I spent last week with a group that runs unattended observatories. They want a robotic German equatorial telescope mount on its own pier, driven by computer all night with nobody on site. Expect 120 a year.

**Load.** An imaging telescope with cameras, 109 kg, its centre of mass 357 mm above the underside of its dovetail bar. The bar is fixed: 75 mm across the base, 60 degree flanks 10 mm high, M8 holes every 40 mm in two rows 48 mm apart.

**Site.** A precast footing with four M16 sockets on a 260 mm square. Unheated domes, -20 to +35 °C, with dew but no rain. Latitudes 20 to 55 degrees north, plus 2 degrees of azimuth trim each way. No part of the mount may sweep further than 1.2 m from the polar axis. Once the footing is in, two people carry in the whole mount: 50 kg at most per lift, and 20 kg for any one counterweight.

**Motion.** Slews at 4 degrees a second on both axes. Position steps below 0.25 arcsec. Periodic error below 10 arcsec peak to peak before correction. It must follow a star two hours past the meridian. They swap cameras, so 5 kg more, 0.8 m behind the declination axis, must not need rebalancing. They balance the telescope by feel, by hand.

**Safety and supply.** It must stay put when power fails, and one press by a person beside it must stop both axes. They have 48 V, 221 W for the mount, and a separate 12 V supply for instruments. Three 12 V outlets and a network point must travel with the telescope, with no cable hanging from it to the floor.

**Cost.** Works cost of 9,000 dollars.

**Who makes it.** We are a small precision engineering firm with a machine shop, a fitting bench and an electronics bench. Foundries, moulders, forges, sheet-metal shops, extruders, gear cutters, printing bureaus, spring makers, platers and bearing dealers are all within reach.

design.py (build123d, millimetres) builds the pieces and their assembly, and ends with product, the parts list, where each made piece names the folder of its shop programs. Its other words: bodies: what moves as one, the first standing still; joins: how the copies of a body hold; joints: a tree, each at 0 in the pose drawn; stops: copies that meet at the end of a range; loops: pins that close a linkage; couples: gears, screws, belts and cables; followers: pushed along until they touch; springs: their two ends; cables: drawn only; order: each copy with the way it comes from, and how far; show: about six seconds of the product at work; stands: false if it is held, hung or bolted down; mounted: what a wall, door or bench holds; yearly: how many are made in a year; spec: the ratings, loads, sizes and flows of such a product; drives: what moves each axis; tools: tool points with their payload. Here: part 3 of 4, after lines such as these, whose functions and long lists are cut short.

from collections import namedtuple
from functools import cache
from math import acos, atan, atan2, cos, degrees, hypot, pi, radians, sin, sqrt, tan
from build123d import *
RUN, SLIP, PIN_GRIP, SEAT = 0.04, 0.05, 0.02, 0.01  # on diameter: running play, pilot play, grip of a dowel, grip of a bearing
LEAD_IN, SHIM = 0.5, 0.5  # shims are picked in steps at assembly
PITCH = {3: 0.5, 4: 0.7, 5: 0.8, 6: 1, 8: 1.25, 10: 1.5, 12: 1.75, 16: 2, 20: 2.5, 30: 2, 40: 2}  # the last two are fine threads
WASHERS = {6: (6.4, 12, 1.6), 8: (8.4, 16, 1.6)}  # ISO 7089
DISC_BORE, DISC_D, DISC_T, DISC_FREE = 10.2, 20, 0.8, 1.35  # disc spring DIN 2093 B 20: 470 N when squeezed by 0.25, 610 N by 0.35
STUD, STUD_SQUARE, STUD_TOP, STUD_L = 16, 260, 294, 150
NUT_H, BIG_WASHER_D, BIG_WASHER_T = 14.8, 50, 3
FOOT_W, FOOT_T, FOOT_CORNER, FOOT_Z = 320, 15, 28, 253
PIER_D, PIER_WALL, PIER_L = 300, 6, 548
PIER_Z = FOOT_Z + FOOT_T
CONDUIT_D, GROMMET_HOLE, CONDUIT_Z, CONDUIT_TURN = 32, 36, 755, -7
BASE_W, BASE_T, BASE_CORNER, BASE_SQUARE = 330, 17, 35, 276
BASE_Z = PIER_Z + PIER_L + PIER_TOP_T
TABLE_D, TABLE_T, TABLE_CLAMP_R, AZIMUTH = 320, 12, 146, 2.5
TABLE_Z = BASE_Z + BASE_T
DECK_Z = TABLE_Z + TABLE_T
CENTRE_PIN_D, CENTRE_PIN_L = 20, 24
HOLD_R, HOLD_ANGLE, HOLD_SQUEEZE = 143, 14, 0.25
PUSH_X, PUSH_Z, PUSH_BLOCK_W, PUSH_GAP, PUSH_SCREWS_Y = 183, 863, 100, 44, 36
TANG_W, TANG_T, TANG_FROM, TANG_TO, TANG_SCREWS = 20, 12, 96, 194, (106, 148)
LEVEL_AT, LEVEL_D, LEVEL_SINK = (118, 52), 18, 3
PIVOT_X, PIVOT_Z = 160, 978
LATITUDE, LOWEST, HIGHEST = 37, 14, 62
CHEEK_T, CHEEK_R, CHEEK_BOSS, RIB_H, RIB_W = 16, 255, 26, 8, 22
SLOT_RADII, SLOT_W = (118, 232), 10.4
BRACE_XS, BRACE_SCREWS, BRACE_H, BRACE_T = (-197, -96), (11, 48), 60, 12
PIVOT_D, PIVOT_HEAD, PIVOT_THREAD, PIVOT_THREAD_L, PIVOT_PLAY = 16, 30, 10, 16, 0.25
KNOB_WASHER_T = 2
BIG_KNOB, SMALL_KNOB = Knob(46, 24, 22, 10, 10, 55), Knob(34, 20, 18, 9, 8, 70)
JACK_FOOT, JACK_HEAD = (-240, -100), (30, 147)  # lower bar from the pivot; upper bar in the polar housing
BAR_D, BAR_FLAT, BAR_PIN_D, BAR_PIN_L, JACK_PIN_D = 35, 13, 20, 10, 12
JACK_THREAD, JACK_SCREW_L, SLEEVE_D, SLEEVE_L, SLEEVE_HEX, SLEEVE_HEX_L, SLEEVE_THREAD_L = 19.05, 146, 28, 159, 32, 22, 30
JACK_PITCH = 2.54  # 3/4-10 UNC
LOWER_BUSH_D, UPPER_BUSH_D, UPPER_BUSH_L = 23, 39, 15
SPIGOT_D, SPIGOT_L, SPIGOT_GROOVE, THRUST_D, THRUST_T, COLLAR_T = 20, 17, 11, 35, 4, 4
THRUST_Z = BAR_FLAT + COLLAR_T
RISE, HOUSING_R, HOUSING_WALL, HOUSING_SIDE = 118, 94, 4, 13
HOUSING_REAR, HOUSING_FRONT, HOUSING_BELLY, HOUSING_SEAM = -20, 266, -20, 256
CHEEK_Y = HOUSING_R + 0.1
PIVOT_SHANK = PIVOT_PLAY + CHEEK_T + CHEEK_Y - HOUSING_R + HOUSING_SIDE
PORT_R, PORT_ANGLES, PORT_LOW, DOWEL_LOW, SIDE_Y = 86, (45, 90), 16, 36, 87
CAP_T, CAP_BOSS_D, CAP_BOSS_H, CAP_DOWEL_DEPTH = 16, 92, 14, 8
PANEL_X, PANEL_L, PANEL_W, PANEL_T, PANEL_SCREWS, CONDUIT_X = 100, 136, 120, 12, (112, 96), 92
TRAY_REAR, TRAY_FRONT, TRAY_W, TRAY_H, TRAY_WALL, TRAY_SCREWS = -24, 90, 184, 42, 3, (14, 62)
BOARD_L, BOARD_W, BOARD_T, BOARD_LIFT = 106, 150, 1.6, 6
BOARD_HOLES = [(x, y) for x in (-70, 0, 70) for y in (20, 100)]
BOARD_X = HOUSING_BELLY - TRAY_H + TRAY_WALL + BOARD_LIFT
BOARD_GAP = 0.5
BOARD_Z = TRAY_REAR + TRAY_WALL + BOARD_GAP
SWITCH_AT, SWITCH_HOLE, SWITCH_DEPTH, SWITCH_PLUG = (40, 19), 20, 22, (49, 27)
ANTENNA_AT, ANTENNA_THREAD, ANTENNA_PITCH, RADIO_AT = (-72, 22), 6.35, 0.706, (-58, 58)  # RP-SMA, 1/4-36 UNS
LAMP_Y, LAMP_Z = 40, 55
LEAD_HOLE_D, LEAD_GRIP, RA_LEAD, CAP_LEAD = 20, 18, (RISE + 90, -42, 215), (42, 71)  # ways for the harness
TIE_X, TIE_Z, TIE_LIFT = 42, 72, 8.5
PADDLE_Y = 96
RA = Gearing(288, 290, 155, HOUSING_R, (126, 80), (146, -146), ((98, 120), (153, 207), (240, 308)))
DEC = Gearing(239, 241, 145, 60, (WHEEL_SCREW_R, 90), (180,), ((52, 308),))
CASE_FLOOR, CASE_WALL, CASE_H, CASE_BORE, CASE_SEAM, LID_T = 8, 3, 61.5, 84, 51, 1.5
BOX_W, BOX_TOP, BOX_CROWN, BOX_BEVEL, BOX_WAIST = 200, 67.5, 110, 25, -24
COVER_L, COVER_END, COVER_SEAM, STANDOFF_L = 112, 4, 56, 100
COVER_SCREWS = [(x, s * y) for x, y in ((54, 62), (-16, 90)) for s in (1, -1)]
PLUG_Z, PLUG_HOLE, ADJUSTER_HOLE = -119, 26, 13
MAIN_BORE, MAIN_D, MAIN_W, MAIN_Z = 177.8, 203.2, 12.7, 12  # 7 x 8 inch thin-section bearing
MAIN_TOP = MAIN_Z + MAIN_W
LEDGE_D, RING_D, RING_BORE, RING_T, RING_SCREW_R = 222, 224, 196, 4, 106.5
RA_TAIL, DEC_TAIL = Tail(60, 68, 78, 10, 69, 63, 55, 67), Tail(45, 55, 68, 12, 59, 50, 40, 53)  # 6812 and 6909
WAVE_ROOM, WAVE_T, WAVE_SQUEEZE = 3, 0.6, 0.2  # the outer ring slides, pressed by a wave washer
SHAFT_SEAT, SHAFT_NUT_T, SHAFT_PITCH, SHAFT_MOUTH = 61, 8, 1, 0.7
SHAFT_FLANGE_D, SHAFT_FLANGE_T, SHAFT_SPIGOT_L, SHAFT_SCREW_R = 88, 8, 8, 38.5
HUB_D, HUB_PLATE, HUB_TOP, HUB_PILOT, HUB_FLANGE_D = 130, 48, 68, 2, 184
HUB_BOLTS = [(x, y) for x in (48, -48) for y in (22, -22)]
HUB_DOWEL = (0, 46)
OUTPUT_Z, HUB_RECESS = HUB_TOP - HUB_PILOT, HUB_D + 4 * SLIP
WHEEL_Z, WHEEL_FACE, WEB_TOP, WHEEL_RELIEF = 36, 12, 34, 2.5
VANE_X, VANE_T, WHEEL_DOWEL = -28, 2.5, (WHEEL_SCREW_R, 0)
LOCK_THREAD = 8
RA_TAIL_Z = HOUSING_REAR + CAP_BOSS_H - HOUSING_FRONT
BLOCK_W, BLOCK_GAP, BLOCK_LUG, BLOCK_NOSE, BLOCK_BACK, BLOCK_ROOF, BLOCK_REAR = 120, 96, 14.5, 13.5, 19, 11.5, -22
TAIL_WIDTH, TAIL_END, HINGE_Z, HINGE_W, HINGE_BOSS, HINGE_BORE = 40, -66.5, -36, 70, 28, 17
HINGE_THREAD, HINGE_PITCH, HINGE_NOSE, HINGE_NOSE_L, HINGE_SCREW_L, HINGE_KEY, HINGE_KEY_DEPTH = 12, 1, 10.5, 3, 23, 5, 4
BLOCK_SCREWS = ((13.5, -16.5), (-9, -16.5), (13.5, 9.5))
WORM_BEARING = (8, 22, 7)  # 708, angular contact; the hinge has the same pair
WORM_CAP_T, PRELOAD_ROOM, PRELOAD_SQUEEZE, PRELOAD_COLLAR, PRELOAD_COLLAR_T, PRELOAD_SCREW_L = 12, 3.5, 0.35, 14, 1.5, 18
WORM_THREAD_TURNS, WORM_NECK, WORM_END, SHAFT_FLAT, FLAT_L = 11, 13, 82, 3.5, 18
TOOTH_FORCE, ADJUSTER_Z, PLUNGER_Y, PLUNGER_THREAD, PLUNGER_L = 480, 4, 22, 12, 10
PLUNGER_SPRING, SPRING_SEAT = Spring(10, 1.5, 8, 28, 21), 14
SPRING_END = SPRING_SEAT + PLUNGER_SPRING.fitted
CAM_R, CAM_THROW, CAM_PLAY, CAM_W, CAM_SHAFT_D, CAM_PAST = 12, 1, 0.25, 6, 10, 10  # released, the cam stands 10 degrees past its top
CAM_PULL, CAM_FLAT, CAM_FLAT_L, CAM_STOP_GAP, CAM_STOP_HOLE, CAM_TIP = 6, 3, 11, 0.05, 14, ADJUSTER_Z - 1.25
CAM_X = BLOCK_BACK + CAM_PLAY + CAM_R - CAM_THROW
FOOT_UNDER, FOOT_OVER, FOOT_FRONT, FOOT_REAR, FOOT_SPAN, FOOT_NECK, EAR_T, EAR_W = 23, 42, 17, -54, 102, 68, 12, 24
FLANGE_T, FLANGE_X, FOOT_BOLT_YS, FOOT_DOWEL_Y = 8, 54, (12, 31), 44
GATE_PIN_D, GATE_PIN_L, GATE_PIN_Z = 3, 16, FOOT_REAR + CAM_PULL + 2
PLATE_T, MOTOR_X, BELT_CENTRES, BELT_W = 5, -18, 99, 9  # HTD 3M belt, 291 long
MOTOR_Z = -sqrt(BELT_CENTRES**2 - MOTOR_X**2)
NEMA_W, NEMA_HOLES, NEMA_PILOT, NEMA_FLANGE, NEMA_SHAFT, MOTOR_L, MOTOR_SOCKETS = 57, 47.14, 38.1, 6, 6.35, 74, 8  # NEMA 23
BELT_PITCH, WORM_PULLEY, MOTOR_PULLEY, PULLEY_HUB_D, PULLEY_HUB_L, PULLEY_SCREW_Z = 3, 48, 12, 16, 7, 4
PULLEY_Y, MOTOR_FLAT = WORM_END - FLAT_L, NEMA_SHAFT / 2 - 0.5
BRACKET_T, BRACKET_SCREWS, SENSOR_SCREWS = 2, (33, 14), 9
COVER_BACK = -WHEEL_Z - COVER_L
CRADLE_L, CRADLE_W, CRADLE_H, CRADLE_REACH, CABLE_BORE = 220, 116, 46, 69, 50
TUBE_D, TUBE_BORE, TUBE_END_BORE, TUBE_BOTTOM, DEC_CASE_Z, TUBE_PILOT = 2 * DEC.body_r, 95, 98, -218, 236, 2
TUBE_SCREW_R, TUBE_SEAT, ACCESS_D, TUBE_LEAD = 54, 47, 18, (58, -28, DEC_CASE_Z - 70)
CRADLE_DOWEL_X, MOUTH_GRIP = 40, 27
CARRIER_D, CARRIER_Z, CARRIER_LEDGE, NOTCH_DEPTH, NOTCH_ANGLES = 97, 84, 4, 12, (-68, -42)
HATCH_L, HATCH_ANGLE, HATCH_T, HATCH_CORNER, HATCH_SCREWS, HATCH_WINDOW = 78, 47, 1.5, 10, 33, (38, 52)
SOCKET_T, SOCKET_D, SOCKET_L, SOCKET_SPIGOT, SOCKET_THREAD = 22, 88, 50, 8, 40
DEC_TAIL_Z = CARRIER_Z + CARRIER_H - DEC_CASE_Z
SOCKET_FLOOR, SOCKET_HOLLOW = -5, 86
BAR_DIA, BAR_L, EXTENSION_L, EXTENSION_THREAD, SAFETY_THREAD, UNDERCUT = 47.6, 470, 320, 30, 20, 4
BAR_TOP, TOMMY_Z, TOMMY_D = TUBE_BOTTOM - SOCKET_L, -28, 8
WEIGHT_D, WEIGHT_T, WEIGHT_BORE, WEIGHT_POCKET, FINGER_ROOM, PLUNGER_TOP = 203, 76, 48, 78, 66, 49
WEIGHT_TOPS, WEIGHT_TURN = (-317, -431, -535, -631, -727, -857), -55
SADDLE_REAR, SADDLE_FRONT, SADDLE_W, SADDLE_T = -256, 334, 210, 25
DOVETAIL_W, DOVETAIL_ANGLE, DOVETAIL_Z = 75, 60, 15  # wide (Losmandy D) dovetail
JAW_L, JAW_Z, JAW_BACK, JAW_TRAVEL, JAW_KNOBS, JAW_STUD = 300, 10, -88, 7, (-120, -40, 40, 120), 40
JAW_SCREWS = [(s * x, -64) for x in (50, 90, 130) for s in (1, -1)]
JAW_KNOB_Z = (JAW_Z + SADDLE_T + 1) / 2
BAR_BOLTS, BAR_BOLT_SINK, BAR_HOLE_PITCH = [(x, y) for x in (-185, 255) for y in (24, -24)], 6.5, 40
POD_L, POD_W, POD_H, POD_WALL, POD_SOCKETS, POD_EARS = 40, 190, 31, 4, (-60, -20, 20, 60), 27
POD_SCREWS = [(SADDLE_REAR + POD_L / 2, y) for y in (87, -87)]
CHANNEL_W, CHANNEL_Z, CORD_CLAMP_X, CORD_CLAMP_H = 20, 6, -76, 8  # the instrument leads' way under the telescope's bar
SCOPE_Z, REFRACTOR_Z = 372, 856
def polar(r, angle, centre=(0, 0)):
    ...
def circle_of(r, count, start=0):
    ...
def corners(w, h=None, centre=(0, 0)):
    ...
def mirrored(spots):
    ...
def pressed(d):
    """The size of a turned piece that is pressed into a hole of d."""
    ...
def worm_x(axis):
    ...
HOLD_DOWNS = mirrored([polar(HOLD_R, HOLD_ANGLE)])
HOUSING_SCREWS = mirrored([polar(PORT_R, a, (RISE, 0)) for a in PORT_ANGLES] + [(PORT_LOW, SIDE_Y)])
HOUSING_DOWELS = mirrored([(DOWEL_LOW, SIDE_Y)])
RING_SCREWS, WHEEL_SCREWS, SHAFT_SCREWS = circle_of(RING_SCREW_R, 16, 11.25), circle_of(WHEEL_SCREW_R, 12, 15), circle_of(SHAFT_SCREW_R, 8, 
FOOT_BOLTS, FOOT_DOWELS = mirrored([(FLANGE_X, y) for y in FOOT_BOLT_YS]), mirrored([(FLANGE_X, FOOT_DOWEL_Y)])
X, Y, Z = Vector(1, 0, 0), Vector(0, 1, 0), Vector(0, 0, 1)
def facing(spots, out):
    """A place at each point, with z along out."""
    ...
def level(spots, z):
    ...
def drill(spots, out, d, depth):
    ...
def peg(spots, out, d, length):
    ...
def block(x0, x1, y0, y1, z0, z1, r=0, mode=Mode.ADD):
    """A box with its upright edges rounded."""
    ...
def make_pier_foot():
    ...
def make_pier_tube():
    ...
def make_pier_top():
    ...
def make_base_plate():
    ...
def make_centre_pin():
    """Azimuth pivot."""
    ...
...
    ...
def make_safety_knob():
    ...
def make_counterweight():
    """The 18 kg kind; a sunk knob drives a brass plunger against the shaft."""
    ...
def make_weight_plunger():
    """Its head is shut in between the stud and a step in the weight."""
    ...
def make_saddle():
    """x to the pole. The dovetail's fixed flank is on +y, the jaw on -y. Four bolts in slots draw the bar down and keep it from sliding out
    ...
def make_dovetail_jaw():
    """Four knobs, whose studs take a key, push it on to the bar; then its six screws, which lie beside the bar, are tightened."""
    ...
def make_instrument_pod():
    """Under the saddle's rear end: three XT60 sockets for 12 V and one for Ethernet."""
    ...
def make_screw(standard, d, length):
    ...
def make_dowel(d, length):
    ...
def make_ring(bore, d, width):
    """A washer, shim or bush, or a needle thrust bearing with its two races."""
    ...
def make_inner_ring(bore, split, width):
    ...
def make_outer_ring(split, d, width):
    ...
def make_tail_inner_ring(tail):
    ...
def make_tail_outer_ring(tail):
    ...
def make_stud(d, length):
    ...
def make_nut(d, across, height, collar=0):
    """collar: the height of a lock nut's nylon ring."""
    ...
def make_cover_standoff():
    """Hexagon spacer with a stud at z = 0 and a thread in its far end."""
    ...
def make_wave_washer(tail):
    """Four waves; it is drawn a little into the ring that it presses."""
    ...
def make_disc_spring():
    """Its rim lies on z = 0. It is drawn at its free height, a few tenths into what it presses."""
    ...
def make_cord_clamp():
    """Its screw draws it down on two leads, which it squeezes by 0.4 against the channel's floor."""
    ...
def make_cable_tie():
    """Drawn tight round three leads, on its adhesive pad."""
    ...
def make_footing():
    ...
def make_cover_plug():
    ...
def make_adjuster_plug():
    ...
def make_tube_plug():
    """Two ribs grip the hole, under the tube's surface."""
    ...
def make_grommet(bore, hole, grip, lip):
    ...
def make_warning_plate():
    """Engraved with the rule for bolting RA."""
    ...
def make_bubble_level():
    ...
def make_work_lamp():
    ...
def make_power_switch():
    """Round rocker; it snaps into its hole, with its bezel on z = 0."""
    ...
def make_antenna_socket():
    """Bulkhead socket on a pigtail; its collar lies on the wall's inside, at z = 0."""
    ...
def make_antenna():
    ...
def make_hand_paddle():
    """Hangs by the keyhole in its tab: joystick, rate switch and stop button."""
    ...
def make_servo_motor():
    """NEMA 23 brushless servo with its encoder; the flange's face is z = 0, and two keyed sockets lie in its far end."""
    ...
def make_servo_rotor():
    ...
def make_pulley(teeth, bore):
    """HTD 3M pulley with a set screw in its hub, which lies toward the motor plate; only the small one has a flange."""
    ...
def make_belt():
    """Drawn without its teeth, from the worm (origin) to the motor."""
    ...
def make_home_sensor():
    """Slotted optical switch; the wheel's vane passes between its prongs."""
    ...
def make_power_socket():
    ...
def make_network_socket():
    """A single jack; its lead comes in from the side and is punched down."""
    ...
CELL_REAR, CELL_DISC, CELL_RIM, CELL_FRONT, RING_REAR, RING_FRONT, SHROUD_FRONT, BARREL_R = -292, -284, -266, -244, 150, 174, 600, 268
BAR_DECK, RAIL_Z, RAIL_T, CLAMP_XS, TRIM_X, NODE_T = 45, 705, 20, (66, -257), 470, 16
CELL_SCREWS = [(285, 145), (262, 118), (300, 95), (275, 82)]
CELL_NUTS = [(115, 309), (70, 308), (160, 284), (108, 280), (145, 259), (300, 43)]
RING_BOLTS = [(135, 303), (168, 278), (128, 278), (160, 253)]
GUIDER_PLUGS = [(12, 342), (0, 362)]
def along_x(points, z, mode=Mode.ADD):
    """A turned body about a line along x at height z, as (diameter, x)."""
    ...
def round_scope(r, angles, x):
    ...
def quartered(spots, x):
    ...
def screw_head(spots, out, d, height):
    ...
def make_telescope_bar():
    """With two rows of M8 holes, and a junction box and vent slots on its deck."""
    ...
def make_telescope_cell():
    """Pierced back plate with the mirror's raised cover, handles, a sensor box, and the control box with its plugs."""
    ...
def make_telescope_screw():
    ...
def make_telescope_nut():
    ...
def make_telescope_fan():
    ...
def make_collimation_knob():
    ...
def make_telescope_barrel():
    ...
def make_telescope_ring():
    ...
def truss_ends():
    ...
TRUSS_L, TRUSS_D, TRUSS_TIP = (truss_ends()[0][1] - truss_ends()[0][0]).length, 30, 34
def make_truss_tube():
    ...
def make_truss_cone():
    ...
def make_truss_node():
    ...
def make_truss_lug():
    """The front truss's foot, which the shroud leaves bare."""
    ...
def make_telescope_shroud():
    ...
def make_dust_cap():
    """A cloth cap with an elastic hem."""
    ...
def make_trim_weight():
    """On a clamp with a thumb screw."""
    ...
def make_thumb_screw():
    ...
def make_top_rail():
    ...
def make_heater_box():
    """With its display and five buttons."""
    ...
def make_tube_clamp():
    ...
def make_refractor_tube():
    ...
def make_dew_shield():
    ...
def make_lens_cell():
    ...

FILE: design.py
def make_shield_rim():
    with BuildPart() as rim:
        along_x([(0, 436), (198, 436), (198, 456, 4), (0, 456)], REFRACTOR_Z)
    return rim.part


def make_refractor_focuser():
    with BuildPart() as focuser:
        along_x([(0, -415), (156, -415), (156, -438, 3), (112, -446), (112, -535, 4), (84, -535), (84, -575), (0, -575)], REFRACTOR_Z)
        peg([(-500, -60, REFRACTOR_Z - 62)], Y, 30, 120)
        block(-528, -468, -24, 24, REFRACTOR_Z - 84, REFRACTOR_Z - 48, 4)
        for s in (1, -1):
            peg([(-500, s * 60, REFRACTOR_Z - 62)], Y * s, 50, 22)
            drill([(-500, s * 82, REFRACTOR_Z - 62)], Y * s, 38, 2)
            screw_head([(-500, s * 80, REFRACTOR_Z - 62)], Y * s, 20, 6)
            screw_head([(-462, s * 55, REFRACTOR_Z)], Y * s, 6, 3)
        peg([(-505, 0, REFRACTOR_Z + 50)], Z, 24, 26)
    return focuser.part


def make_star_diagonal():
    with BuildPart() as diagonal:
        along_x([(0, -575), (96, -575, 2), (96, -586), (90, -586), (90, -632), (94, -632), (94, -645, 2), (68, -645), (68, -668), (62, -668), (62, -676), (72, -676), (72, -690), (0, -690)], REFRACTOR_Z)
        block(-765, -690, -38, 38, REFRACTOR_Z - 45, REFRACTOR_Z + 35, 4)
        peg([(-728, 0, REFRACTOR_Z + 35)], Z, 62, 28)
        peg([(-728, 0, REFRACTOR_Z + 52)], Z, 68, 11)
        peg([(-765, 0, REFRACTOR_Z - 12)], -X, 58, 12)
        for spot, out in (((-605, 43, REFRACTOR_Z + 10), Y), ((-660, 0, REFRACTOR_Z - 32), -Z)):  # thumb screws
            peg([spot], out, 6, 12)
            peg([Vector(spot) + out * 12], out, 18, 12)
    return diagonal.part


def make_camera_train():
    """Focuser, rotator, off-axis guider, camera with its vented heat sink, and filter wheel with its motor."""
    with BuildPart() as train:
        along_x([(0, CELL_DISC), (190, CELL_DISC), (190, -305), (156, -305), (156, -355), (154, -355), (154, -357), (156, -357), (156, -405), (212, -405, 3), (212, -438, 3), (124, -438), (124, -535), (0, -535)], SCOPE_Z)
        block(-659, -472, -65, 65, 425, 490, 4)
        block(-650, -485, -62, 62, 490, 545, 2)
        for y in (-36, 0, 36):
            for z in (499, 514, 529):
                block(-650, -644, y - 14, y + 14, z, z + 9, mode=Mode.SUBTRACT)
        drill([(x, 65, 482) for x in (-535, -565, -595)], Y, 7, 6)
        peg([(-659, y, 470) for y in (40, -20)], -X, 14, 40)
        block(-640, -535, -55, 55, 322, 425, 4)
        screw_head([(-622, 55, 352)], Y, 12, 4)
        screw_head([(x, 55, z) for x in (-560, -595) for z in (345, 390)], Y, 5, 1.5)
        peg([(-625, 30, 322)], -Z, 16, 16)
        block(-470, -420, 15, 65, 262, 320, 4)
        peg([(-445, 40, 262)], -Z, 12, 24)
        block(-845, -640, -65, 65, 395, 435, 20)
        block(-826, -790, -18, 18, 435, 465, 4)
        peg([(-640, 0, 352)], -X, 44, 48)
    return train.part


def make_guide_camera():
    with BuildPart() as camera:
        along_x([(0, -688), (62, -688, 3), (62, -808, 3), (0, -808)], 352)
        peg([(-808, y, z) for y, z in GUIDER_PLUGS], -X, 11, 22)
    return camera.part


# ---------------------------------------------------------------- where things lie
WORLD = Location()
POLAR = Pos(PIVOT_X, 0, PIVOT_Z) * Rot(0, LATITUDE - 90, 0)
WEST, EAST = (Pos(PIVOT_X, s * CHEEK_Y, PIVOT_Z) * Rot(90, 0, 0) for s in (-1, 1))
TRAY = POLAR * Plane(origin=(BOARD_X, 0, BOARD_Z), x_dir=Y, z_dir=X).location
RA_CASE = POLAR * Pos(RISE, 0, HOUSING_FRONT)
CRADLE = RA_CASE * Pos(0, 0, OUTPUT_Z)
CROSS = CRADLE * Pos(0, 0, CRADLE_REACH) * Rot(0, 90, 0) * Rot(0, 0, 180)
DEC_CASE = CROSS * Pos(0, 0, DEC_CASE_Z)
SADDLE = DEC_CASE * Pos(0, 0, OUTPUT_Z)
CASES = RA_CASE, DEC_CASE
DRIVES = [case * Pos(worm_x(axis), 0, WHEEL_Z) for case, axis in zip(CASES, (RA, DEC))]
RA_TAIL_AT, DEC_TAIL_AT = RA_CASE * Pos(0, 0, RA_TAIL_Z - RA_TAIL.w), DEC_CASE * Pos(0, 0, DEC_TAIL_Z - DEC_TAIL.w)
WEIGHTS = [CROSS * Pos(0, 0, z) * Rot(0, 0, WEIGHT_TURN) for z in WEIGHT_TOPS]
PIER = Pos(0, 0, PIER_Z) * Rot(0, 0, CONDUIT_TURN)


def at(frame, *point):
    return list((frame * Pos(*point)).position)


def way(frame, direction):
    return list(Vector(at(frame, *direction)) - frame.position)


def on(frame, spots, out):
    return [frame * place for place in facing(spots, out)]


JACK_BASE = Vector(PIVOT_X + JACK_FOOT[0], 0, PIVOT_Z + JACK_FOOT[1])
JACK_LINE = Vector(at(POLAR, JACK_HEAD[0], 0, JACK_HEAD[1])) - JACK_BASE
JACK_BARS = Plane(origin=JACK_BASE, x_dir=JACK_LINE, z_dir=Y).location
JACK = Plane(origin=JACK_BASE, x_dir=-Y, z_dir=JACK_LINE).location
ALONG_Y, FLAT_Y = Rot(-90, 0, 0), Rot(90, 0, 0)
MOTORS = [drive * Pos(MOTOR_X, BLOCK_W / 2, MOTOR_Z) * ALONG_Y for drive in DRIVES]
WORM_PULLEYS = [drive * Pos(0, PULLEY_Y, 0) * ALONG_Y for drive in DRIVES]
MOTOR_PULLEYS = [drive * Pos(MOTOR_X, PULLEY_Y, MOTOR_Z) * ALONG_Y for drive in DRIVES]
WORM_BEARINGS = [drive * Pos(0, s * BLOCK_W / 2, 0) * Rot(s * 90, 0, 0) for drive in DRIVES for s in (-1, 1)]
WORM_CAPS = [drive * Pos(0, -BLOCK_W / 2, 0) * FLAT_Y for drive in DRIVES]
HINGES = [drive * Pos(0, s * HINGE_W / 2, HINGE_Z) * Rot(-s * 90, 0, 0) for drive in DRIVES for s in (-1, 1)]
HINGE_BEARINGS = [place * Pos(0, 0, -WORM_BEARING[2]) for place in HINGES]
CAMS = [drive * Pos(CAM_X, 0, 0) for drive in DRIVES]
LIDS = [[case * Pos(0, 0, CASE_H), case * Pos(0, 0, CASE_H + LID_T) * Rot(180, 0, 0)] for case in CASES]
PIVOT_WASHERS = [on(POLAR, [(0, s * (HOUSING_R - HOUSING_SIDE), 0)], -Y * s)[0] for s in (-1, 1)]
TIES = [POLAR * Plane(origin=(TIE_X, s * (HOUSING_R - HOUSING_SIDE), TIE_Z), x_dir=X, z_dir=-Y * s).location for s in (-1, 1)]
RELEASE_KNOBS = [cam * Pos(0, 0, COVER_BACK - 0.3) for cam in CAMS]
SWITCH = TRAY * Pos(SWITCH_AT[0], -BOARD_GAP - TRAY_WALL, SWITCH_AT[1]) * FLAT_Y
ANTENNA = TRAY * Pos(ANTENNA_AT[0], -BOARD_GAP, ANTENNA_AT[1]) * FLAT_Y
BASE_WASHERS = facing(level(corners(BASE_SQUARE), TABLE_Z), Z)
TABLE_WASHERS = facing(level(mirrored([(0, TABLE_CLAMP_R)]), DECK_Z), Z)
HOLD_WASHERS, HOLD_STACK = facing(level(HOLD_DOWNS, DECK_Z), Z), DISC_FREE - HOLD_SQUEEZE
HOLD_SPRINGS = [place * Pos(0, 0, KNOB_WASHER_T + HOLD_STACK) * Rot(turned, 0, 0) for turned in (180, 0) for place in HOLD_WASHERS]  # in pairs, rim to rim
CLAMP_WASHERS = [place for s in (-1, 1) for place in on(POLAR, [(0, s * (CHEEK_Y + CHEEK_T), r) for r in SLOT_RADII], Y * s)]
BASE_KNOBS, CLAMP_KNOBS = ([place * Pos(0, 0, KNOB_WASHER_T) for place in washers] for washers in (BASE_WASHERS, CLAMP_WASHERS))
BIG_REACH, SMALL_REACH = (knob.stud - knob.height for knob in (BIG_KNOB, SMALL_KNOB))
WEIGHT_KNOBS = [on(weight, [(PLUNGER_TOP + BIG_REACH, 0, -WEIGHT_T / 2)], X)[0] for weight in WEIGHTS]
PUSH_KNOBS = [facing([(PUSH_X, s * (TANG_W / 2 + SMALL_REACH), PUSH_Z)], Y * s)[0] for s in (-1, 1)]
JAW_PLACES = on(SADDLE, [(x, JAW_BACK - JAW_STUD + SMALL_KNOB.height, JAW_KNOB_Z) for x in JAW_KNOBS], -Y)
JAW_WASHERS, BAR_WASHERS = on(SADDLE, level(JAW_SCREWS, SADDLE_T), Z), on(SADDLE, level(BAR_BOLTS, BAR_BOLT_SINK), -Z)
POD_PLACES = [SADDLE * Plane(origin=(SADDLE_REAR, y, 1 - POD_H / 2), x_dir=Z, z_dir=-X).location for y in POD_SOCKETS]
ANCHORS = corners(STUD_SQUARE)
TUBE_PLUG_X = sqrt((TUBE_D / 2) ** 2 - (HUB_BOLTS[0][1] + ACCESS_D / 2) ** 2)
TRUSSES = [Plane(origin=a, z_dir=b - a).location for a, b in truss_ends()]

# name: standard, diameter, length
SCREWS = {
    "Knob stud": ("ISO4026", BIG_KNOB.thread, BIG_KNOB.stud), "Turntable clamp screw": ("ISO4762", 10, 30), "Hold-down screw": ("ISO4762", 10, 30), "Azimuth block screw": ("ISO4762", 6, 30),
    "Tang screw": ("ISO4762", 6, 20), "Paddle screw": ("ISO7380", 6, 12), "Cheek screw": ("ISO10642", 8, 30), "Brace screw": ("ISO4762", 6, 20), "Sleeve set screw": ("ISO4026", 5, 6),
    "Rear cap screw": ("ISO4762", 5, 20), "Panel screw": ("ISO4762", 4, 12), "Tray screw": ("ISO4762", 4, 30), "Board screw": ("ISO7380", 3, 8), "Case screw": ("ISO10642", 5, 16),
    "Ring screw": ("ISO10642", 4, 12), "Wheel screw": ("ISO4762", 5, 20), "Lid screw": ("ISO7380", 3, 6), "Lock hole screw": ("ISO7380", LOCK_THREAD, 8), "Foot screw": ("ISO4762", 6, 16),
    "Plate screw": ("ISO10642", 4, 12), "Bearing cap screw": ("ISO10642", 4, 20), "Motor screw": ("ISO7380", 5, 20), "Pulley set screw": ("ISO4026", 4, 5), "Plunger screw": ("ISO4026", PLUNGER_THREAD, PLUNGER_L), "Cam stop screw": ("ISO4762", 5, 8),
    "Release set screw": ("ISO4026", 4, 4), "Bracket screw": ("ISO7380", 3, 8), "Sensor screw": ("ISO7380", 3, 6), "Cover screw": ("ISO4762", 5, 20), "Cradle bolt": ("ISO4762", 10, 40),
    "Socket cap screw": ("ISO4762", 5, 25), "Saddle bolt": ("ISO10642", 10, 30), "Jaw screw": ("ISO4762", 6, 25), "Pod screw": ("ISO4762", 5, 25), "Socket screw": ("ISO7380", 3, 6),
    "Shaft screw": ("ISO4762", 6, 20), "Hatch screw": ("ISO7380", 4, 10), "Jaw knob stud": ("ISO4026", SMALL_KNOB.thread, JAW_STUD), "Bar bolt": ("ISO7380", 8, 25), "Cord clamp screw": ("ISO10642", 3, 12)}
DOWELS = {"Dowel": (5, 14), "Hub dowel": (8, 20), "Wheel dowel": (5, 24), "Foot dowel": (6, 16), "Cradle dowel": (8, 16), "Gate pin": (GATE_PIN_D, GATE_PIN_L)}


def screws(name, places):
    return copies(make_screw(*SCREWS[name]), places)


def dowels(name, places):
    return copies(make_dowel(*DOWELS[name]), places)


def copies(piece, places):
    return [place * piece for place in places]


def each(frames, spots, out):
    return [place for frame in frames for place in on(frame, spots, out)]


def round_the_truss(x, r, side, first):
    return [SADDLE * Pos(x, 0, SCOPE_Z) * Rot(a, 0, 0) * Plane(origin=(0, r, 0), x_dir=Y, z_dir=X * side).location for a in range(first, 360, 90)]


if __name__ == "__main__":
    assembly = Compound(children=[
        WORLD * make_footing(),  # Footing-1
        *copies(make_stud(STUD, STUD_L), facing(level(ANCHORS, STUD_TOP), Z)),  # Anchor stud
        *copies(make_nut(STUD, 24, NUT_H), facing(level(ANCHORS, FOOT_Z - BIG_WASHER_T - NUT_H) + level(ANCHORS, PIER_Z + BIG_WASHER_T), Z)),  # Anchor nut
        *copies(make_ring(17, BIG_WASHER_D, BIG_WASHER_T), facing(level(ANCHORS, FOOT_Z - BIG_WASHER_T) + level(ANCHORS, PIER_Z), Z)),  # Anchor washer
        Pos(0, 0, FOOT_Z) * make_pier_foot(),  # Pier foot-1
        PIER * make_pier_tube(),  # Pier tube-1
        Pos(0, 0, PIER_Z + PIER_L) * make_pier_top(),  # Pier top-1
        on(PIER, [(PIER_D / 2, 0, CONDUIT_Z - PIER_Z)], X)[0] * make_grommet(CONDUIT_D, GROMMET_HOLE, PIER_WALL + 1.5, 7),  # Pier grommet-1
        on(POLAR, [(CONDUIT_X, 0, HOUSING_REAR - CAP_T - PANEL_T)], -Z)[0] * make_grommet(CONDUIT_D, GROMMET_HOLE, 3, 7),  # Panel grommet-1
        *copies(make_grommet(LEAD_HOLE_D - 4, LEAD_HOLE_D, LEAD_GRIP, 3), on(POLAR, [RA_LEAD], X) + on(CROSS, [TUBE_LEAD], X)),  # Lead grommet
        on(CRADLE, [(0, 0, HUB_PILOT)], -Z)[0] * make_grommet(CABLE_BORE - 6, CABLE_BORE, MOUTH_GRIP, 6),  # Mouth grommet-1
        *copies(make_cable_tie(), TIES),  # Cable tie
        Pos(0, 0, BASE_Z) * make_base_plate(),  # Base plate-1
        Pos(0, 0, DECK_Z - 1 - CENTRE_PIN_L) * make_centre_pin(),  # Centre pin-1
        Pos(BASE_W / 2, 0, BASE_Z) * make_azimuth_block(),  # Azimuth block-1
        *screws("Azimuth block screw", facing(level(mirrored([(BASE_W / 2 + 18, PUSH_SCREWS_Y)]), BASE_Z + BASE_T / 2), X)),  # Azimuth block screw
        Pos(BASE_W / 2, PADDLE_Y, BASE_Z + BASE_T / 2) * make_hand_paddle(),  # Hand paddle-1
        *screws("Paddle screw", facing([(BASE_W / 2 + 4, PADDLE_Y, BASE_Z + BASE_T / 2)], X)),  # Paddle screw
        *copies(make_ring(10.5, 20, KNOB_WASHER_T), BASE_WASHERS + TABLE_WASHERS + PIVOT_WASHERS),  # Washer
        *screws("Turntable clamp screw", [place * Pos(0, 0, KNOB_WASHER_T) for place in TABLE_WASHERS]),  # Turntable clamp screw
        *copies(make_ring(DISC_BORE, DISC_D, KNOB_WASHER_T), HOLD_WASHERS),  # Thrust washer
        *screws("Hold-down screw", [place * Pos(0, 0, KNOB_WASHER_T + 2 * HOLD_STACK) for place in HOLD_WASHERS]),  # Hold-down screw
        *copies(make_star_knob(), BASE_KNOBS + CLAMP_KNOBS + WEIGHT_KNOBS),  # Star knob
        *screws("Knob stud", [place * Pos(0, 0, BIG_KNOB.height) for place in BASE_KNOBS + CLAMP_KNOBS + WEIGHT_KNOBS]),  # Knob stud
        *copies(make_small_knob(), PUSH_KNOBS + JAW_PLACES),  # Small knob
        *copies(make_stud(SMALL_KNOB.thread, SMALL_KNOB.stud), [place * Pos(0, 0, SMALL_KNOB.height) for place in PUSH_KNOBS]),  # Small knob stud
        *screws("Jaw knob stud", [place * Pos(0, 0, SMALL_KNOB.height) for place in JAW_PLACES]),  # Jaw knob stud
        Pos(0, 0, TABLE_Z) * make_turntable(),  # Turntable-1
        Pos(0, 0, DECK_Z) * make_azimuth_tang(),  # Azimuth tang-1
        *screws("Tang screw", facing([(x, 0, DECK_Z + TANG_T) for x in TANG_SCREWS], Z)),  # Tang screw
        Pos(*LEVEL_AT, DECK_Z - LEVEL_SINK) * make_bubble_level(),  # Bubble level-1
        WEST * make_west_cheek(),  # West cheek-1
        EAST * make_east_cheek(),  # East cheek-1
        *screws("Cheek screw", facing(level(cheek_screws(), TABLE_Z), -Z)),  # Cheek screw
        *copies(make_brace(), [Pos(PIVOT_X + x, 0, DECK_Z) * Rot(0, 0, 90) * FLAT_Y for x in BRACE_XS]),  # Brace
        *screws("Brace screw", [place for s in (-1, 1) for place in facing([(PIVOT_X + x, s * (CHEEK_Y + CHEEK_T - 6), DECK_Z + h) for x in BRACE_XS for h in BRACE_SCREWS], Y * s)]),  # Brace screw
        *copies(make_ring(BAR_PIN_D, pressed(LOWER_BUSH_D), BAR_PIN_L), [facing([JACK_BASE + Y * s * CHEEK_Y], Y * s)[0] for s in (-1, 1)]),  # Lower bush
        *copies(make_ring(BAR_D, pressed(UPPER_BUSH_D), UPPER_BUSH_L), [facing([JACK_BASE + JACK_LINE + Y * s * (HOUSING_R - 0.2)], -Y * s)[0] for s in (-1, 1)]),  # Upper bush
        JACK_BARS * make_lower_bar(),  # Lower bar-1
        JACK * Pos(0, 0, THRUST_Z) * make_jack_spigot(),  # Jack spigot-1
        JACK * Pos(0, 0, THRUST_Z) * make_ring(SPIGOT_D, THRUST_D, THRUST_T),  # Thrust bearing-1
        JACK * Pos(0, 0, THRUST_Z + THRUST_T) * Rot(0, 0, -90) * make_jack_sleeve(),  # Jack sleeve-1
        *screws("Sleeve set screw", on(JACK, [(14.5, 0, THRUST_Z + SPIGOT_GROOVE)], X)),  # Sleeve set screw
        JACK * Pos(0, 0, JACK_LINE.length - BAR_FLAT) * make_jack_screw(),  # Jack screw-1
        JACK_BARS * Pos(JACK_LINE.length, 0, 0) * make_upper_bar(),  # Upper bar-1
        POLAR * make_polar_housing(),  # Polar housing-1
        *copies(make_pivot_bolt(), [on(POLAR, [(0, s * (CHEEK_Y + CHEEK_T + PIVOT_PLAY), 0)], Y * s)[0] for s in (-1, 1)]),  # Pivot bolt
        *copies(make_nut(PIVOT_THREAD, 16, 8.4, 3), [place * Pos(0, 0, KNOB_WASHER_T) for place in PIVOT_WASHERS]),  # Pivot nut
        *copies(make_ring(10.5, 20, KNOB_WASHER_T), CLAMP_WASHERS),  # Clamp washer
        POLAR * make_rear_cap(),  # Rear cap-1
        *screws("Rear cap screw", on(POLAR, level(HOUSING_SCREWS, HOUSING_REAR - CAP_T + 5), -Z)),  # Rear cap screw
        *dowels("Dowel", on(POLAR, level(HOUSING_DOWELS, HOUSING_REAR - 7) + level(HOUSING_DOWELS, HOUSING_FRONT - 7), Z) + on(DEC_CASE, [(TUBE_SCREW_R, 0, -6)], Z)),  # Dowel
        POLAR * Pos(0, 0, HOUSING_REAR - CAP_T) * make_rear_panel(),  # Rear panel-1
        *screws("Panel screw", on(POLAR, level(corners(*PANEL_SCREWS, (PANEL_X, 0)), HOUSING_REAR - CAP_T - 6), -Z)),  # Panel screw
        TRAY * make_board_tray(),  # Board tray-1
        *screws("Tray screw", on(POLAR, [(HOUSING_BELLY - TRAY_H + 20, s * (SIDE_Y - 1), z) for s in (1, -1) for z in TRAY_SCREWS], -X)),  # Tray screw
        TRAY * make_controller_board(),  # Controller board-1
        *screws("Board screw", on(TRAY, level(BOARD_HOLES, BOARD_T), Z)),  # Board screw
        *copies(make_work_lamp(), on(TRAY, [(s * LAMP_Y, LAMP_Z, 1 - BOARD_LIFT) for s in (1, -1)], -Z)),  # Work lamp
        SWITCH * make_power_switch(),  # Power switch-1
        ANTENNA * make_antenna_socket(),  # Antenna socket-1
        ANTENNA * Pos(0, 0, TRAY_WALL) * make_nut(ANTENNA_THREAD, 8, 2),  # Antenna nut-1
        ANTENNA * Pos(0, 0, 2 * TRAY_WALL) * make_antenna(),  # Antenna-1
        RA_CASE * make_ra_case(),  # RA case-1
        DEC_CASE * make_dec_case(),  # Dec case-1
        *screws("Case screw", on(POLAR, level(HOUSING_SCREWS, HOUSING_FRONT + CASE_FLOOR), Z) + on(DEC_CASE, level(circle_of(TUBE_SCREW_R, 8, 22.5), CASE_FLOOR), Z)),  # Case screw
        *screws("Lock hole screw", [on(case, [(*polar(*axis.lock), 0)], -Z)[0] for case, axis in zip(CASES, (RA, DEC))]),  # Lock hole screw
        *copies(make_outer_ring(188, MAIN_D, MAIN_W), [case * Pos(0, 0, MAIN_Z) for case in CASES]),  # Main bearing outer ring
        *copies(make_inner_ring(MAIN_BORE, 188, MAIN_W), [case * Pos(0, 0, MAIN_Z) for case in CASES]),  # Main bearing inner ring
        *copies(make_bearing_ring(), [case * Pos(0, 0, MAIN_TOP) for case in CASES]),  # Bearing ring
        *copies(make_bearing_shim(), [case * Pos(0, 0, MAIN_Z - SHIM) for case in CASES]),  # Bearing shim
        *screws("Ring screw", each(CASES, level(RING_SCREWS, MAIN_TOP + RING_T), Z)),  # Ring screw
        *copies(make_hub(), CASES),  # Hub
        *dowels("Hub dowel", each(CASES, [(*HUB_DOWEL, HUB_TOP - 10.5)], Z)),  # Hub dowel
        RA_CASE * make_ra_shaft(),  # RA shaft-1
        DEC_CASE * make_dec_shaft(),  # Dec shaft-1
        *screws("Shaft screw", each(CASES, level(SHAFT_SCREWS, HUB_PLATE - SHAFT_FLANGE_T), -Z)),  # Shaft screw
        RA_TAIL_AT * make_tail_outer_ring(RA_TAIL),  # RA tail bearing outer ring-1
        RA_TAIL_AT * make_tail_inner_ring(RA_TAIL),  # RA tail bearing inner ring-1

        RA_TAIL_AT * Pos(0, 0, -SHAFT_NUT_T) * make_ra_shaft_nut(),  # RA shaft nut-1
        RA_TAIL_AT * Pos(0, 0, -WAVE_ROOM) * make_wave_washer(RA_TAIL),  # RA wave washer-1
        DEC_TAIL_AT * make_tail_outer_ring(DEC_TAIL),  # Dec tail bearing outer ring-1
        DEC_TAIL_AT * make_tail_inner_ring(DEC_TAIL),  # Dec tail bearing inner ring-1
        DEC_TAIL_AT * Pos(0, 0, -SHAFT_NUT_T) * make_dec_shaft_nut(),  # Dec shaft nut-1
        DEC_TAIL_AT * Pos(0, 0, -WAVE_ROOM) * make_wave_washer(DEC_TAIL),  # Dec wave washer-1
        CROSS * Pos(0, 0, CARRIER_Z) * make_tail_carrier(),  # Tail carrier-1
        RA_CASE * make_ra_wheel(),  # RA wheel-1
        DEC_CASE * make_dec_wheel(),  # Dec wheel-1
        *screws("Wheel screw", each(CASES, level(WHEEL_SCREWS, WEB_TOP), Z)),  # Wheel screw
        *dowels("Wheel dowel", each(CASES, [(*WHEEL_DOWEL, CASE_FLOOR + 1)], Z)),  # Wheel dowel
        *copies(make_worm_foot(), DRIVES),  # Worm foot
        *screws("Foot screw", each(DRIVES, level(FOOT_BOLTS, -WHEEL_Z - FLANGE_T), -Z)),  # Foot screw
        *dowels("Foot dowel", each(DRIVES, level(FOOT_DOWELS, -WHEEL_Z - FLANGE_T), Z)),  # Foot dowel
        *copies(make_worm_block(), DRIVES),  # Worm block
        *copies(make_hinge_spacer(), each(DRIVES, [(0, 0, HINGE_Z)], Y)),  # Hinge spacer
        *copies(make_outer_ring(12.5, *WORM_BEARING[1:]), HINGE_BEARINGS),  # Hinge bearing outer ring
        *copies(make_inner_ring(WORM_BEARING[0], 12.5, WORM_BEARING[2]), HINGE_BEARINGS),  # Hinge bearing inner ring
        *copies(make_hinge_screw(), HINGES),  # Hinge screw
        *copies(make_nut(HINGE_THREAD, 18, 6), [place * Pos(0, 0, (FOOT_SPAN - HINGE_W) / 2) for place in HINGES]),  # Hinge nut
        *screws("Cam stop screw", each(DRIVES, [(CAM_X - (CAM_SHAFT_D - RUN) / 2 - CAM_STOP_GAP - 5, 0, ADJUSTER_Z)], X)),  # Cam stop screw
        *copies(make_worm(), [drive * ALONG_Y for drive in DRIVES]),  # Worm
        *copies(make_outer_ring(12.5, *WORM_BEARING[1:]), WORM_BEARINGS),  # Worm bearing outer ring
        *copies(make_inner_ring(WORM_BEARING[0], 12.5, WORM_BEARING[2]), WORM_BEARINGS),  # Worm bearing inner ring
        *copies(make_disc_spring(), WORM_CAPS + HOLD_SPRINGS),  # Disc spring
        *copies(make_bearing_cap(), WORM_CAPS),  # Bearing cap
        *screws("Bearing cap screw", each(WORM_CAPS, level(BLOCK_SCREWS, WORM_CAP_T), Z)),  # Bearing cap screw
        *copies(make_preload_screw(), [cap * Pos(0, 0, DISC_FREE - PRELOAD_SQUEEZE) for cap in WORM_CAPS]),  # Preload screw
        *copies(make_nut(HINGE_THREAD, 18, 6), [cap * Pos(0, 0, WORM_CAP_T) for cap in WORM_CAPS]),  # Preload nut
        *copies(make_motor_plate(), [drive * Pos(0, BLOCK_W / 2, 0) * FLAT_Y for drive in DRIVES]),  # Motor plate
        *screws("Plate screw", each(DRIVES, [(x, BLOCK_W / 2 + PLATE_T, z) for x, z in BLOCK_SCREWS], Y)),  # Plate screw
        *copies(make_servo_motor(), MOTORS),  # Servo motor
        *copies(make_servo_rotor(), MOTORS),  # Servo rotor
        *screws("Motor screw", each(MOTORS, level(corners(NEMA_HOLES), PLATE_T), Z)),  # Motor screw
        *copies(make_nut(5, 8, 4.7, 1.5), each(MOTORS, level(corners(NEMA_HOLES), -NEMA_FLANGE), -Z)),  # Motor nut
        *copies(make_pulley(WORM_PULLEY, WORM_BEARING[0]), WORM_PULLEYS),  # Worm pulley
        *copies(make_pulley(MOTOR_PULLEY, NEMA_SHAFT), MOTOR_PULLEYS),  # Motor pulley
        *screws("Pulley set screw", each(WORM_PULLEYS, [(SHAFT_FLAT + 5, 0, PULLEY_SCREW_Z)], X) + each(MOTOR_PULLEYS, [(MOTOR_FLAT + 5, 0, PULLEY_SCREW_Z)], X)),  # Pulley set screw
        *copies(make_belt(), [drive * Pos(0, PULLEY_Y + PULLEY_HUB_L + 0.5, 0) * FLAT_Y for drive in DRIVES]),  # Belt
        *copies(make_plunger_spring(), each(DRIVES, adjusters(SPRING_SEAT)[::2], X)),  # Plunger spring
        *screws("Plunger screw", each(DRIVES, adjusters(SPRING_END + PLUNGER_L)[::2], X)),  # Plunger screw
        *copies(make_adjuster_plug(), each(DRIVES, adjusters(BOX_TOP), X)),  # Adjuster plug
        *copies(make_release_cam(), CAMS),  # Release cam
        *dowels("Gate pin", each(CAMS, [(0, CAM_SHAFT_D / 2 - 0.5, GATE_PIN_Z)], -Y)),  # Gate pin
        *copies(make_release_spring(), [cam * Pos(0, 0, COVER_BACK + COVER_END) for cam in CAMS]),  # Release spring
        *copies(make_release_knob(), RELEASE_KNOBS),  # Release knob
        *screws("Release set screw", each(RELEASE_KNOBS, [(7, 0, -8)], X)),  # Release set screw
        *copies(make_sensor_bracket(), [drive * Pos(0, 0, FOOT_FRONT) for drive in DRIVES]),  # Sensor bracket
        *screws("Bracket screw", each(DRIVES, level(mirrored([BRACKET_SCREWS]), FOOT_FRONT + BRACKET_T), Z)),  # Bracket screw
        *copies(make_home_sensor(), [drive * Pos(VANE_X, 0, FOOT_FRONT) for drive in DRIVES]),  # Home sensor
        *screws("Sensor screw", each(DRIVES, level(mirrored([(VANE_X, SENSOR_SCREWS)]), FOOT_FRONT + BRACKET_T), Z)),  # Sensor screw
        *copies(make_ra_lid(), LIDS[0]),  # RA lid
        *copies(make_dec_lid(), LIDS[1]),  # Dec lid
        *screws("Lid screw", on(RA_CASE, level(lid_screws(RA), CASE_H + LID_T), Z) + on(DEC_CASE, level(lid_screws(DEC), CASE_H + LID_T), Z)),  # Lid screw
        RA_CASE * make_ra_cover(),  # RA cover-1
        on(RA_CASE, [(worm_x(RA) + (BOX_WAIST + BOX_TOP - BOX_BEVEL) / 2, BOX_W / 2, -COVER_SEAM / 2)], Y)[0] * make_warning_plate(),  # Warning plate-1
        DEC_CASE * make_dec_cover(),  # Dec cover-1
        *copies(make_cover_standoff(), each(DRIVES, level(COVER_SCREWS, -WHEEL_Z), -Z)),  # Cover standoff
        *screws("Cover screw", each(DRIVES, level(COVER_SCREWS, COVER_BACK), -Z)),  # Cover screw
        *copies(make_cover_plug(), each(DRIVES, [(BOX_TOP, 0, PLUG_Z)], X)),  # Cover plug
        CRADLE * make_cradle(),  # Cradle-1
        *dowels("Cradle dowel", on(CRADLE, [(CRADLE_DOWEL_X, 0, HUB_PILOT + 0.5)], Z)),  # Cradle dowel
        CROSS * make_dec_tube(),  # Dec tube-1
        *screws("Cradle bolt", on(CROSS, tube_bolts(-TUBE_SEAT), X)),  # Cradle bolt
        *copies(make_tube_plug(), on(CROSS, tube_bolts(TUBE_PLUG_X), X)),  # Tube plug
        CROSS * make_tube_hatch(),  # Tube hatch-1
        *screws("Hatch screw", on(CROSS, [(TUBE_D / 2 + HATCH_T, 0, s * HATCH_SCREWS) for s in (1, -1)], X)),  # Hatch screw
        CROSS * Pos(0, 0, TUBE_BOTTOM) * make_socket_cap(),  # Socket cap-1
        *screws("Socket cap screw", on(CROSS, level(circle_of(TUBE_SCREW_R, 8, 22.5), TUBE_BOTTOM - SOCKET_T + 7), -Z)),  # Socket cap screw
        CROSS * Pos(0, 0, BAR_TOP) * Rot(0, 0, 125) * make_weight_shaft(),  # Weight shaft-1
        CROSS * Pos(0, 0, BAR_TOP - BAR_L) * make_shaft_extension(),  # Shaft extension-1
        CROSS * Pos(0, 0, BAR_TOP - BAR_L - EXTENSION_L) * make_safety_knob(),  # Safety knob-1
        *copies(make_counterweight(), WEIGHTS),  # Counterweight
        *copies(make_weight_plunger(), each(WEIGHTS, [(BAR_DIA / 2, 0, -WEIGHT_T / 2)], X)),  # Weight plunger
        SADDLE * make_saddle(),  # Saddle-1
        *screws("Saddle bolt", on(SADDLE, level(HUB_BOLTS, DOVETAIL_Z), Z)),  # Saddle bolt
        SADDLE * Pos(CORD_CLAMP_X, 0, CHANNEL_Z) * make_cord_clamp(),  # Cord clamp-1
        *screws("Cord clamp screw", on(SADDLE, [(CORD_CLAMP_X, 0, CHANNEL_Z + CORD_CLAMP_H)], Z)),  # Cord clamp screw
        SADDLE * make_dovetail_jaw(),  # Dovetail jaw-1
        *copies(make_ring(*WASHERS[6]), JAW_WASHERS),  # Jaw washer
        *screws("Jaw screw", [place * Pos(0, 0, WASHERS[6][2]) for place in JAW_WASHERS]),  # Jaw screw
        *copies(make_ring(*WASHERS[8]), BAR_WASHERS),  # Bar washer
        *screws("Bar bolt", [place * Pos(0, 0, WASHERS[8][2]) for place in BAR_WASHERS]),  # Bar bolt
        SADDLE * make_instrument_pod(),  # Instrument pod-1
        *screws("Pod screw", on(SADDLE, level(POD_SCREWS, 16 - POD_H), -Z)),  # Pod screw
        *copies(make_power_socket(), POD_PLACES[:3]),  # Power socket
        POD_PLACES[3] * make_network_socket(),  # Network socket-1
        *screws("Socket screw", each(POD_PLACES, level(mirrored([(0, POD_EARS / 2)]), 2.5), Z)),  # Socket screw
        SADDLE * make_telescope_bar(),  # Telescope bar-1
        SADDLE * make_telescope_cell(),  # Telescope cell-1
        *copies(make_telescope_fan(), on(SADDLE, round_scope(190, (90, -25, 205), CELL_DISC), -X)),  # Telescope fan
        *copies(make_collimation_knob(), on(SADDLE, round_scope(150, (38, 142), CELL_DISC), -X)),  # Collimation knob
        *copies(make_telescope_screw(), on(SADDLE, quartered(CELL_SCREWS, CELL_RIM) + quartered(RING_BOLTS, RING_REAR), -X)),  # Telescope screw
        *copies(make_telescope_nut(), on(SADDLE, quartered(CELL_NUTS, CELL_RIM), -X)),  # Telescope nut
        SADDLE * make_telescope_barrel(),  # Telescope barrel-1
        SADDLE * make_telescope_ring(),  # Telescope ring-1
        *copies(make_truss_tube(), [SADDLE * truss for truss in TRUSSES]),  # Truss tube
        *copies(make_truss_cone(), [SADDLE * truss * end for truss in TRUSSES for end in (WORLD, Pos(0, 0, TRUSS_L) * Rot(180, 0, 0))]),  # Truss cone
        *copies(make_truss_node(), round_the_truss(CELL_FRONT, 300, 1, 0) + round_the_truss(RING_REAR, 316, -1, 45)),  # Truss node
        *copies(make_truss_lug(), round_the_truss(RING_FRONT, 316, 1, 45)),  # Truss lug
        SADDLE * make_telescope_shroud(),  # Telescope shroud-1
        SADDLE * make_dust_cap(),  # Dust cap-1
        SADDLE * make_trim_weight(),  # Trim weight-1
        SADDLE * make_top_rail(),  # Top rail-1
        SADDLE * make_heater_box(),  # Heater box-1
        *copies(make_tube_clamp(), [SADDLE * Pos(x, 0, 0) for x in CLAMP_XS]),  # Tube clamp
        *copies(make_thumb_screw(), on(SADDLE, [(x, 101, REFRACTOR_Z - 22) for x in CLAMP_XS], -Z)),  # Thumb screw
        SADDLE * make_refractor_tube(),  # Refractor tube-1
        SADDLE * make_lens_cell(),  # Lens cell-1
        SADDLE * make_dew_shield(),  # Dew shield-1
        SADDLE * make_shield_rim(),  # Shield rim-1
        SADDLE * make_refractor_focuser(),  # Refractor focuser-1
        SADDLE * make_star_diagonal(),  # Star diagonal-1
        SADDLE * make_camera_train(),  # Camera train-1
        SADDLE * make_guide_camera(),  # Guide camera-1
    ])


# ---------------------------------------------------------------- the product
RED, BLACK, GOLD, BRIGHT = "#a3102f anodised aluminium", "#17181a anodised aluminium", "#d9a21b anodised aluminium", "stainless steel"
ALLOY, STAINLESS = "aluminium 6061-T6", "stainless steel 303"


def one(name, *numbers):
    return [f"{name}-{k}" for k in numbers or (1,)]


def run(name, first, last):
    return one(name, *range(first, last + 1))


def ones(*names):
    return [f"{name}-1" for name in names]


def of_axis(k, counts):
    """The copies that belong to axis k (0: RA, 1: Dec), from each piece's count on one axis."""
    return [copy for name, n in counts.items() for copy in run(name, k * n + 1, k * n + n)]


def thread(male, d, pitch, start, end):
    return {"male": male, "d": d, "pitch": pitch, "from": list(start), "to": list(end)}


def made(name, material, finish, *threads):
    return {name: {"folder": name.lower().replace(" ", "_"), "material": material, "finish": finish, **({"threads": list(threads)} if threads else {})}}


def bought(name, what, material, finish, grams=None, threads=(), **words):
    return {name: {"bought": what, "material": material, "finish": finish, **({"grams": grams} if grams else {}), **({"threads": list(threads)} if threads else {}), **words}}


def payload(what, parts):
    return {name: {"bought": what, "prop": True, "finish": finish, "grams": grams} for name, (finish, grams) in parts.items()}


def stud_thread(d):
    return thread(True, d, PITCH[d], (0, 0, UNDERCUT), (0, 0, UNDERCUT + d))


def socket_thread(d, length):
    return thread(False, d, PITCH[d], (0, 0, -length), (0, 0, socket_depth(d) - length))


def shaft_thread(tail, z):
    return thread(True, tail.bore, SHAFT_PITCH, (0, 0, z - tail.w - 1), (0, 0, z - tail.w - SHAFT_NUT_T - 1))


def nut_thread(tail):
    return thread(False, tail.bore, SHAFT_PITCH, (0, 0, 0), (0, 0, SHAFT_NUT_T))


MAIN_BEARING = "four-point thin-section ball bearing KD070XP0M, preloaded by its maker, 177.8 x 203.2 x 12.7, greased"
RA_TAIL_BEARING, DEC_TAIL_BEARING = "ball bearing 6812-2RS, 60 x 78 x 10", "ball bearing 6909-2RS, 45 x 68 x 12"
THRUST_PAIR = "angular-contact ball bearing 708 A, 8 x 22 x 7"
SERVO = "brushless servo motor NEMA 23, 48 V 100 W, 0.19 N m, with Hall sensors and 8192-count encoder with index, on two keyed sockets"
# The masses are estimates for the rated 109 kg, balanced on the Dec axis; the cell holds the main mirror
TELESCOPE = {"Telescope bar": ("#b3202a paint", 5000), "Telescope cell": ("#1c1d1f paint", 33700), "Telescope fan": ("chrome", 100), "Collimation knob": ("brass", 200),
             "Telescope barrel": ("#2b2d2e plastic", 12000), "Telescope ring": ("#1c1d1f paint", 9200), "Truss tube": ("#2b2d2e plastic", 250), "Truss cone": ("aluminium", 50),
             "Truss node": ("#b3202a paint", 100), "Truss lug": ("#b3202a paint", 50), "Telescope screw": ("chrome", 12), "Telescope nut": ("#b3202a paint", 10), "Thumb screw": ("chrome", 40),
             "Telescope shroud": ("#151b27 plastic", 17500), "Dust cap": ("#1b2127 plastic", 400), "Trim weight": ("#17181a paint", 9000),
             "Top rail": ("#b3202a paint", 2000), "Heater box": ("#1c1d1f paint", 1000), "Tube clamp": ("#2a2b2d paint", 600), "Refractor tube": ("#f1ebdd paint", 2400),
             "Lens cell": ("#cfe0dc paint", 2500), "Dew shield": ("#f1ebdd paint", 600), "Shield rim": ("#cfe0dc paint", 200), "Refractor focuser": ("#cfe0dc paint", 1300),
             "Star diagonal": ("#2a2b2d paint", 600), "Camera train": ("#1c1d1f paint", 5000), "Guide camera": ("#b3202a paint", 200)}
TELESCOPE_COUNTS = {"Telescope fan": 3, "Collimation knob": 2, "Truss tube": 8, "Truss cone": 16, "Truss node": 8, "Truss lug": 4, "Telescope screw": 32, "Telescope nut": 24, "Thumb screw": 2, "Tube clamp": 2}
TELESCOPE_COPIES = [copy for name in TELESCOPE for copy in run(name, 1, TELESCOPE_COUNTS.get(name, 1))]

PIECES = {
    **made("Pier foot", "mild steel S235", "#1d1c1b paint"), **made("Pier tube", "mild steel S235", "#1d1c1b paint"), **made("Pier top", "mild steel S235", "#1d1c1b paint"),
    **made("Base plate", ALLOY, BLACK), **made("Centre pin", STAINLESS, BRIGHT), **made("Azimuth block", ALLOY, BLACK), **made("Turntable", ALLOY, RED), **made("Azimuth tang", ALLOY, BLACK),
    **made("Star knob", ALLOY, BLACK), **made("Small knob", ALLOY, BLACK), **made("West cheek", ALLOY, RED), **made("East cheek", ALLOY, RED), **made("Brace", ALLOY, RED),
    **made("Lower bar", ALLOY, BLACK), **made("Jack spigot", STAINLESS, BRIGHT),
    **made("Upper bar", ALLOY, BLACK, thread(False, JACK_PIN_D, PITCH[JACK_PIN_D], (-BAR_FLAT, 0, 0), (20 - BAR_FLAT, 0, 0))),
    **made("Jack sleeve", "phosphor bronze", "bronze", thread(False, JACK_THREAD, JACK_PITCH, (0, 0, SLEEVE_L), (0, 0, SLEEVE_L - SLEEVE_THREAD_L))),
    **made("Jack screw", STAINLESS, BRIGHT, thread(True, JACK_THREAD, JACK_PITCH, (0, 0, 0), (0, 0, -JACK_SCREW_L)), thread(True, JACK_PIN_D, PITCH[JACK_PIN_D], (0, 0, 3), (0, 0, 16))),
    **made("Polar housing", ALLOY, RED),
    **made("Pivot bolt", STAINLESS, BRIGHT, thread(True, PIVOT_THREAD, PITCH[PIVOT_THREAD], (0, 0, -PIVOT_SHANK - 2), (0, 0, -PIVOT_SHANK - PIVOT_THREAD_L))),
    **made("Rear cap", ALLOY, RED), **made("Rear panel", ALLOY, BLACK), **made("Board tray", ALLOY, RED), **made("Controller board", "FR4", "red plastic"),
    **made("RA case", ALLOY, BLACK), **made("Dec case", ALLOY, BLACK), **made("RA lid", ALLOY, BLACK), **made("Dec lid", ALLOY, BLACK), **made("RA cover", ALLOY, BLACK), **made("Dec cover", ALLOY, BLACK),
    **made("Bearing ring", ALLOY, "aluminium"), **made("Hub", ALLOY, BLACK), **made("RA shaft", ALLOY, "aluminium", shaft_thread(RA_TAIL, RA_TAIL_Z)), **made("Dec shaft", ALLOY, "aluminium", shaft_thread(DEC_TAIL, DEC_TAIL_Z)),
    **made("RA shaft nut", ALLOY, BLACK, nut_thread(RA_TAIL)), **made("Dec shaft nut", ALLOY, BLACK, nut_thread(DEC_TAIL)), **made("Tail carrier", ALLOY, "aluminium"),
    **made("RA wheel", ALLOY, "anodised aluminium"), **made("Dec wheel", ALLOY, "anodised aluminium"),
    **made("Worm", "brass C360", "brass"), **made("Worm block", ALLOY, GOLD), **made("Motor plate", ALLOY, GOLD),
    **made("Bearing cap", ALLOY, GOLD, thread(False, HINGE_THREAD, HINGE_PITCH, (0, 0, WORM_CAP_T), (0, 0, PRELOAD_ROOM))),
    **made("Preload screw", STAINLESS, BRIGHT, thread(True, HINGE_THREAD, HINGE_PITCH, (0, 0, PRELOAD_SCREW_L), (0, 0, PRELOAD_COLLAR_T + 2))),
    **made("Worm foot", ALLOY, GOLD, *[thread(False, HINGE_THREAD, HINGE_PITCH, (0, s * FOOT_SPAN / 2, HINGE_Z), (0, s * (FOOT_SPAN / 2 - EAR_T), HINGE_Z)) for s in (1, -1)]),
    **made("Hinge spacer", ALLOY, "aluminium"),
    **made("Hinge screw", STAINLESS, BRIGHT, thread(True, HINGE_THREAD, HINGE_PITCH, (0, 0, HINGE_SCREW_L), (0, 0, HINGE_NOSE_L))),
    **made("Release spring", "stainless steel 304", BRIGHT), **made("Bearing shim", "stainless steel 304", BRIGHT), **made("Tube hatch", "aluminium 5052-H32", RED),
    **made("Plunger spring", "stainless steel 304", BRIGHT), **made("Release cam", STAINLESS, BRIGHT), **made("Release knob", ALLOY, BLACK), **made("Sensor bracket", ALLOY, "aluminium"),
    **made("Cradle", ALLOY, BLACK), **made("Dec tube", ALLOY, RED), **made("Socket cap", ALLOY, RED, thread(False, SOCKET_THREAD, PITCH[SOCKET_THREAD], (0, 0, -SOCKET_L), (0, 0, SOCKET_FLOOR))),
    **made("Weight shaft", STAINLESS, BRIGHT, stud_thread(SOCKET_THREAD), socket_thread(EXTENSION_THREAD, BAR_L)),
    **made("Shaft extension", STAINLESS, BRIGHT, stud_thread(EXTENSION_THREAD), socket_thread(SAFETY_THREAD, EXTENSION_L)),
    **made("Safety knob", ALLOY, BLACK, stud_thread(SAFETY_THREAD)), **made("Counterweight", STAINLESS, BRIGHT), **made("Weight plunger", "brass C360", "brass"),
    **made("Saddle", ALLOY, BLACK), **made("Dovetail jaw", ALLOY, BLACK), **made("Instrument pod", ALLOY, BLACK),
    **{name: {"bought": f"{standard} M{d}x{length}", "material": "stainless steel 304", "finish": BRIGHT} for name, (standard, d, length) in SCREWS.items()},
    **{name: {"bought": f"ISO2338 {d}x{length}", "material": "stainless steel 304", "finish": BRIGHT} for name, (d, length) in DOWELS.items()},
    **bought("Hinge nut", f"ISO4035 M{HINGE_THREAD}x{HINGE_PITCH}", "stainless steel 304", BRIGHT), **bought("Motor nut", "ISO7040 M5", "stainless steel 304", BRIGHT),
    **bought("Pivot nut", f"ISO7040 M{PIVOT_THREAD}", "stainless steel 304", BRIGHT),
    **bought("Jaw washer", "ISO7089 M6", "stainless steel 304", BRIGHT), **bought("Bar washer", "ISO7089 M8", "stainless steel 304", BRIGHT),
    **bought("Cover standoff", f"hexagon spacer M5 x {STANDOFF_L}, male and female", "aluminium", "aluminium", None,
             [thread(True, 5, PITCH[5], (0, 0, 0), (0, 0, -CASE_FLOOR)), thread(False, 5, PITCH[5], (0, 0, STANDOFF_L), (0, 0, STANDOFF_L - 12))]),
    **bought("Preload nut", f"ISO4035 M{HINGE_THREAD}x{HINGE_PITCH}", "stainless steel 304", BRIGHT),
    **bought("Disc spring", f"disc spring DIN 2093 B, {DISC_D} x {DISC_BORE} x {DISC_T}", "stainless spring steel 301", BRIGHT, flexible=True),

    **bought("Thrust washer", f"oil-filled bronze thrust washer {DISC_BORE} x {DISC_D} x {KNOB_WASHER_T}", "sintered bronze", "bronze"),
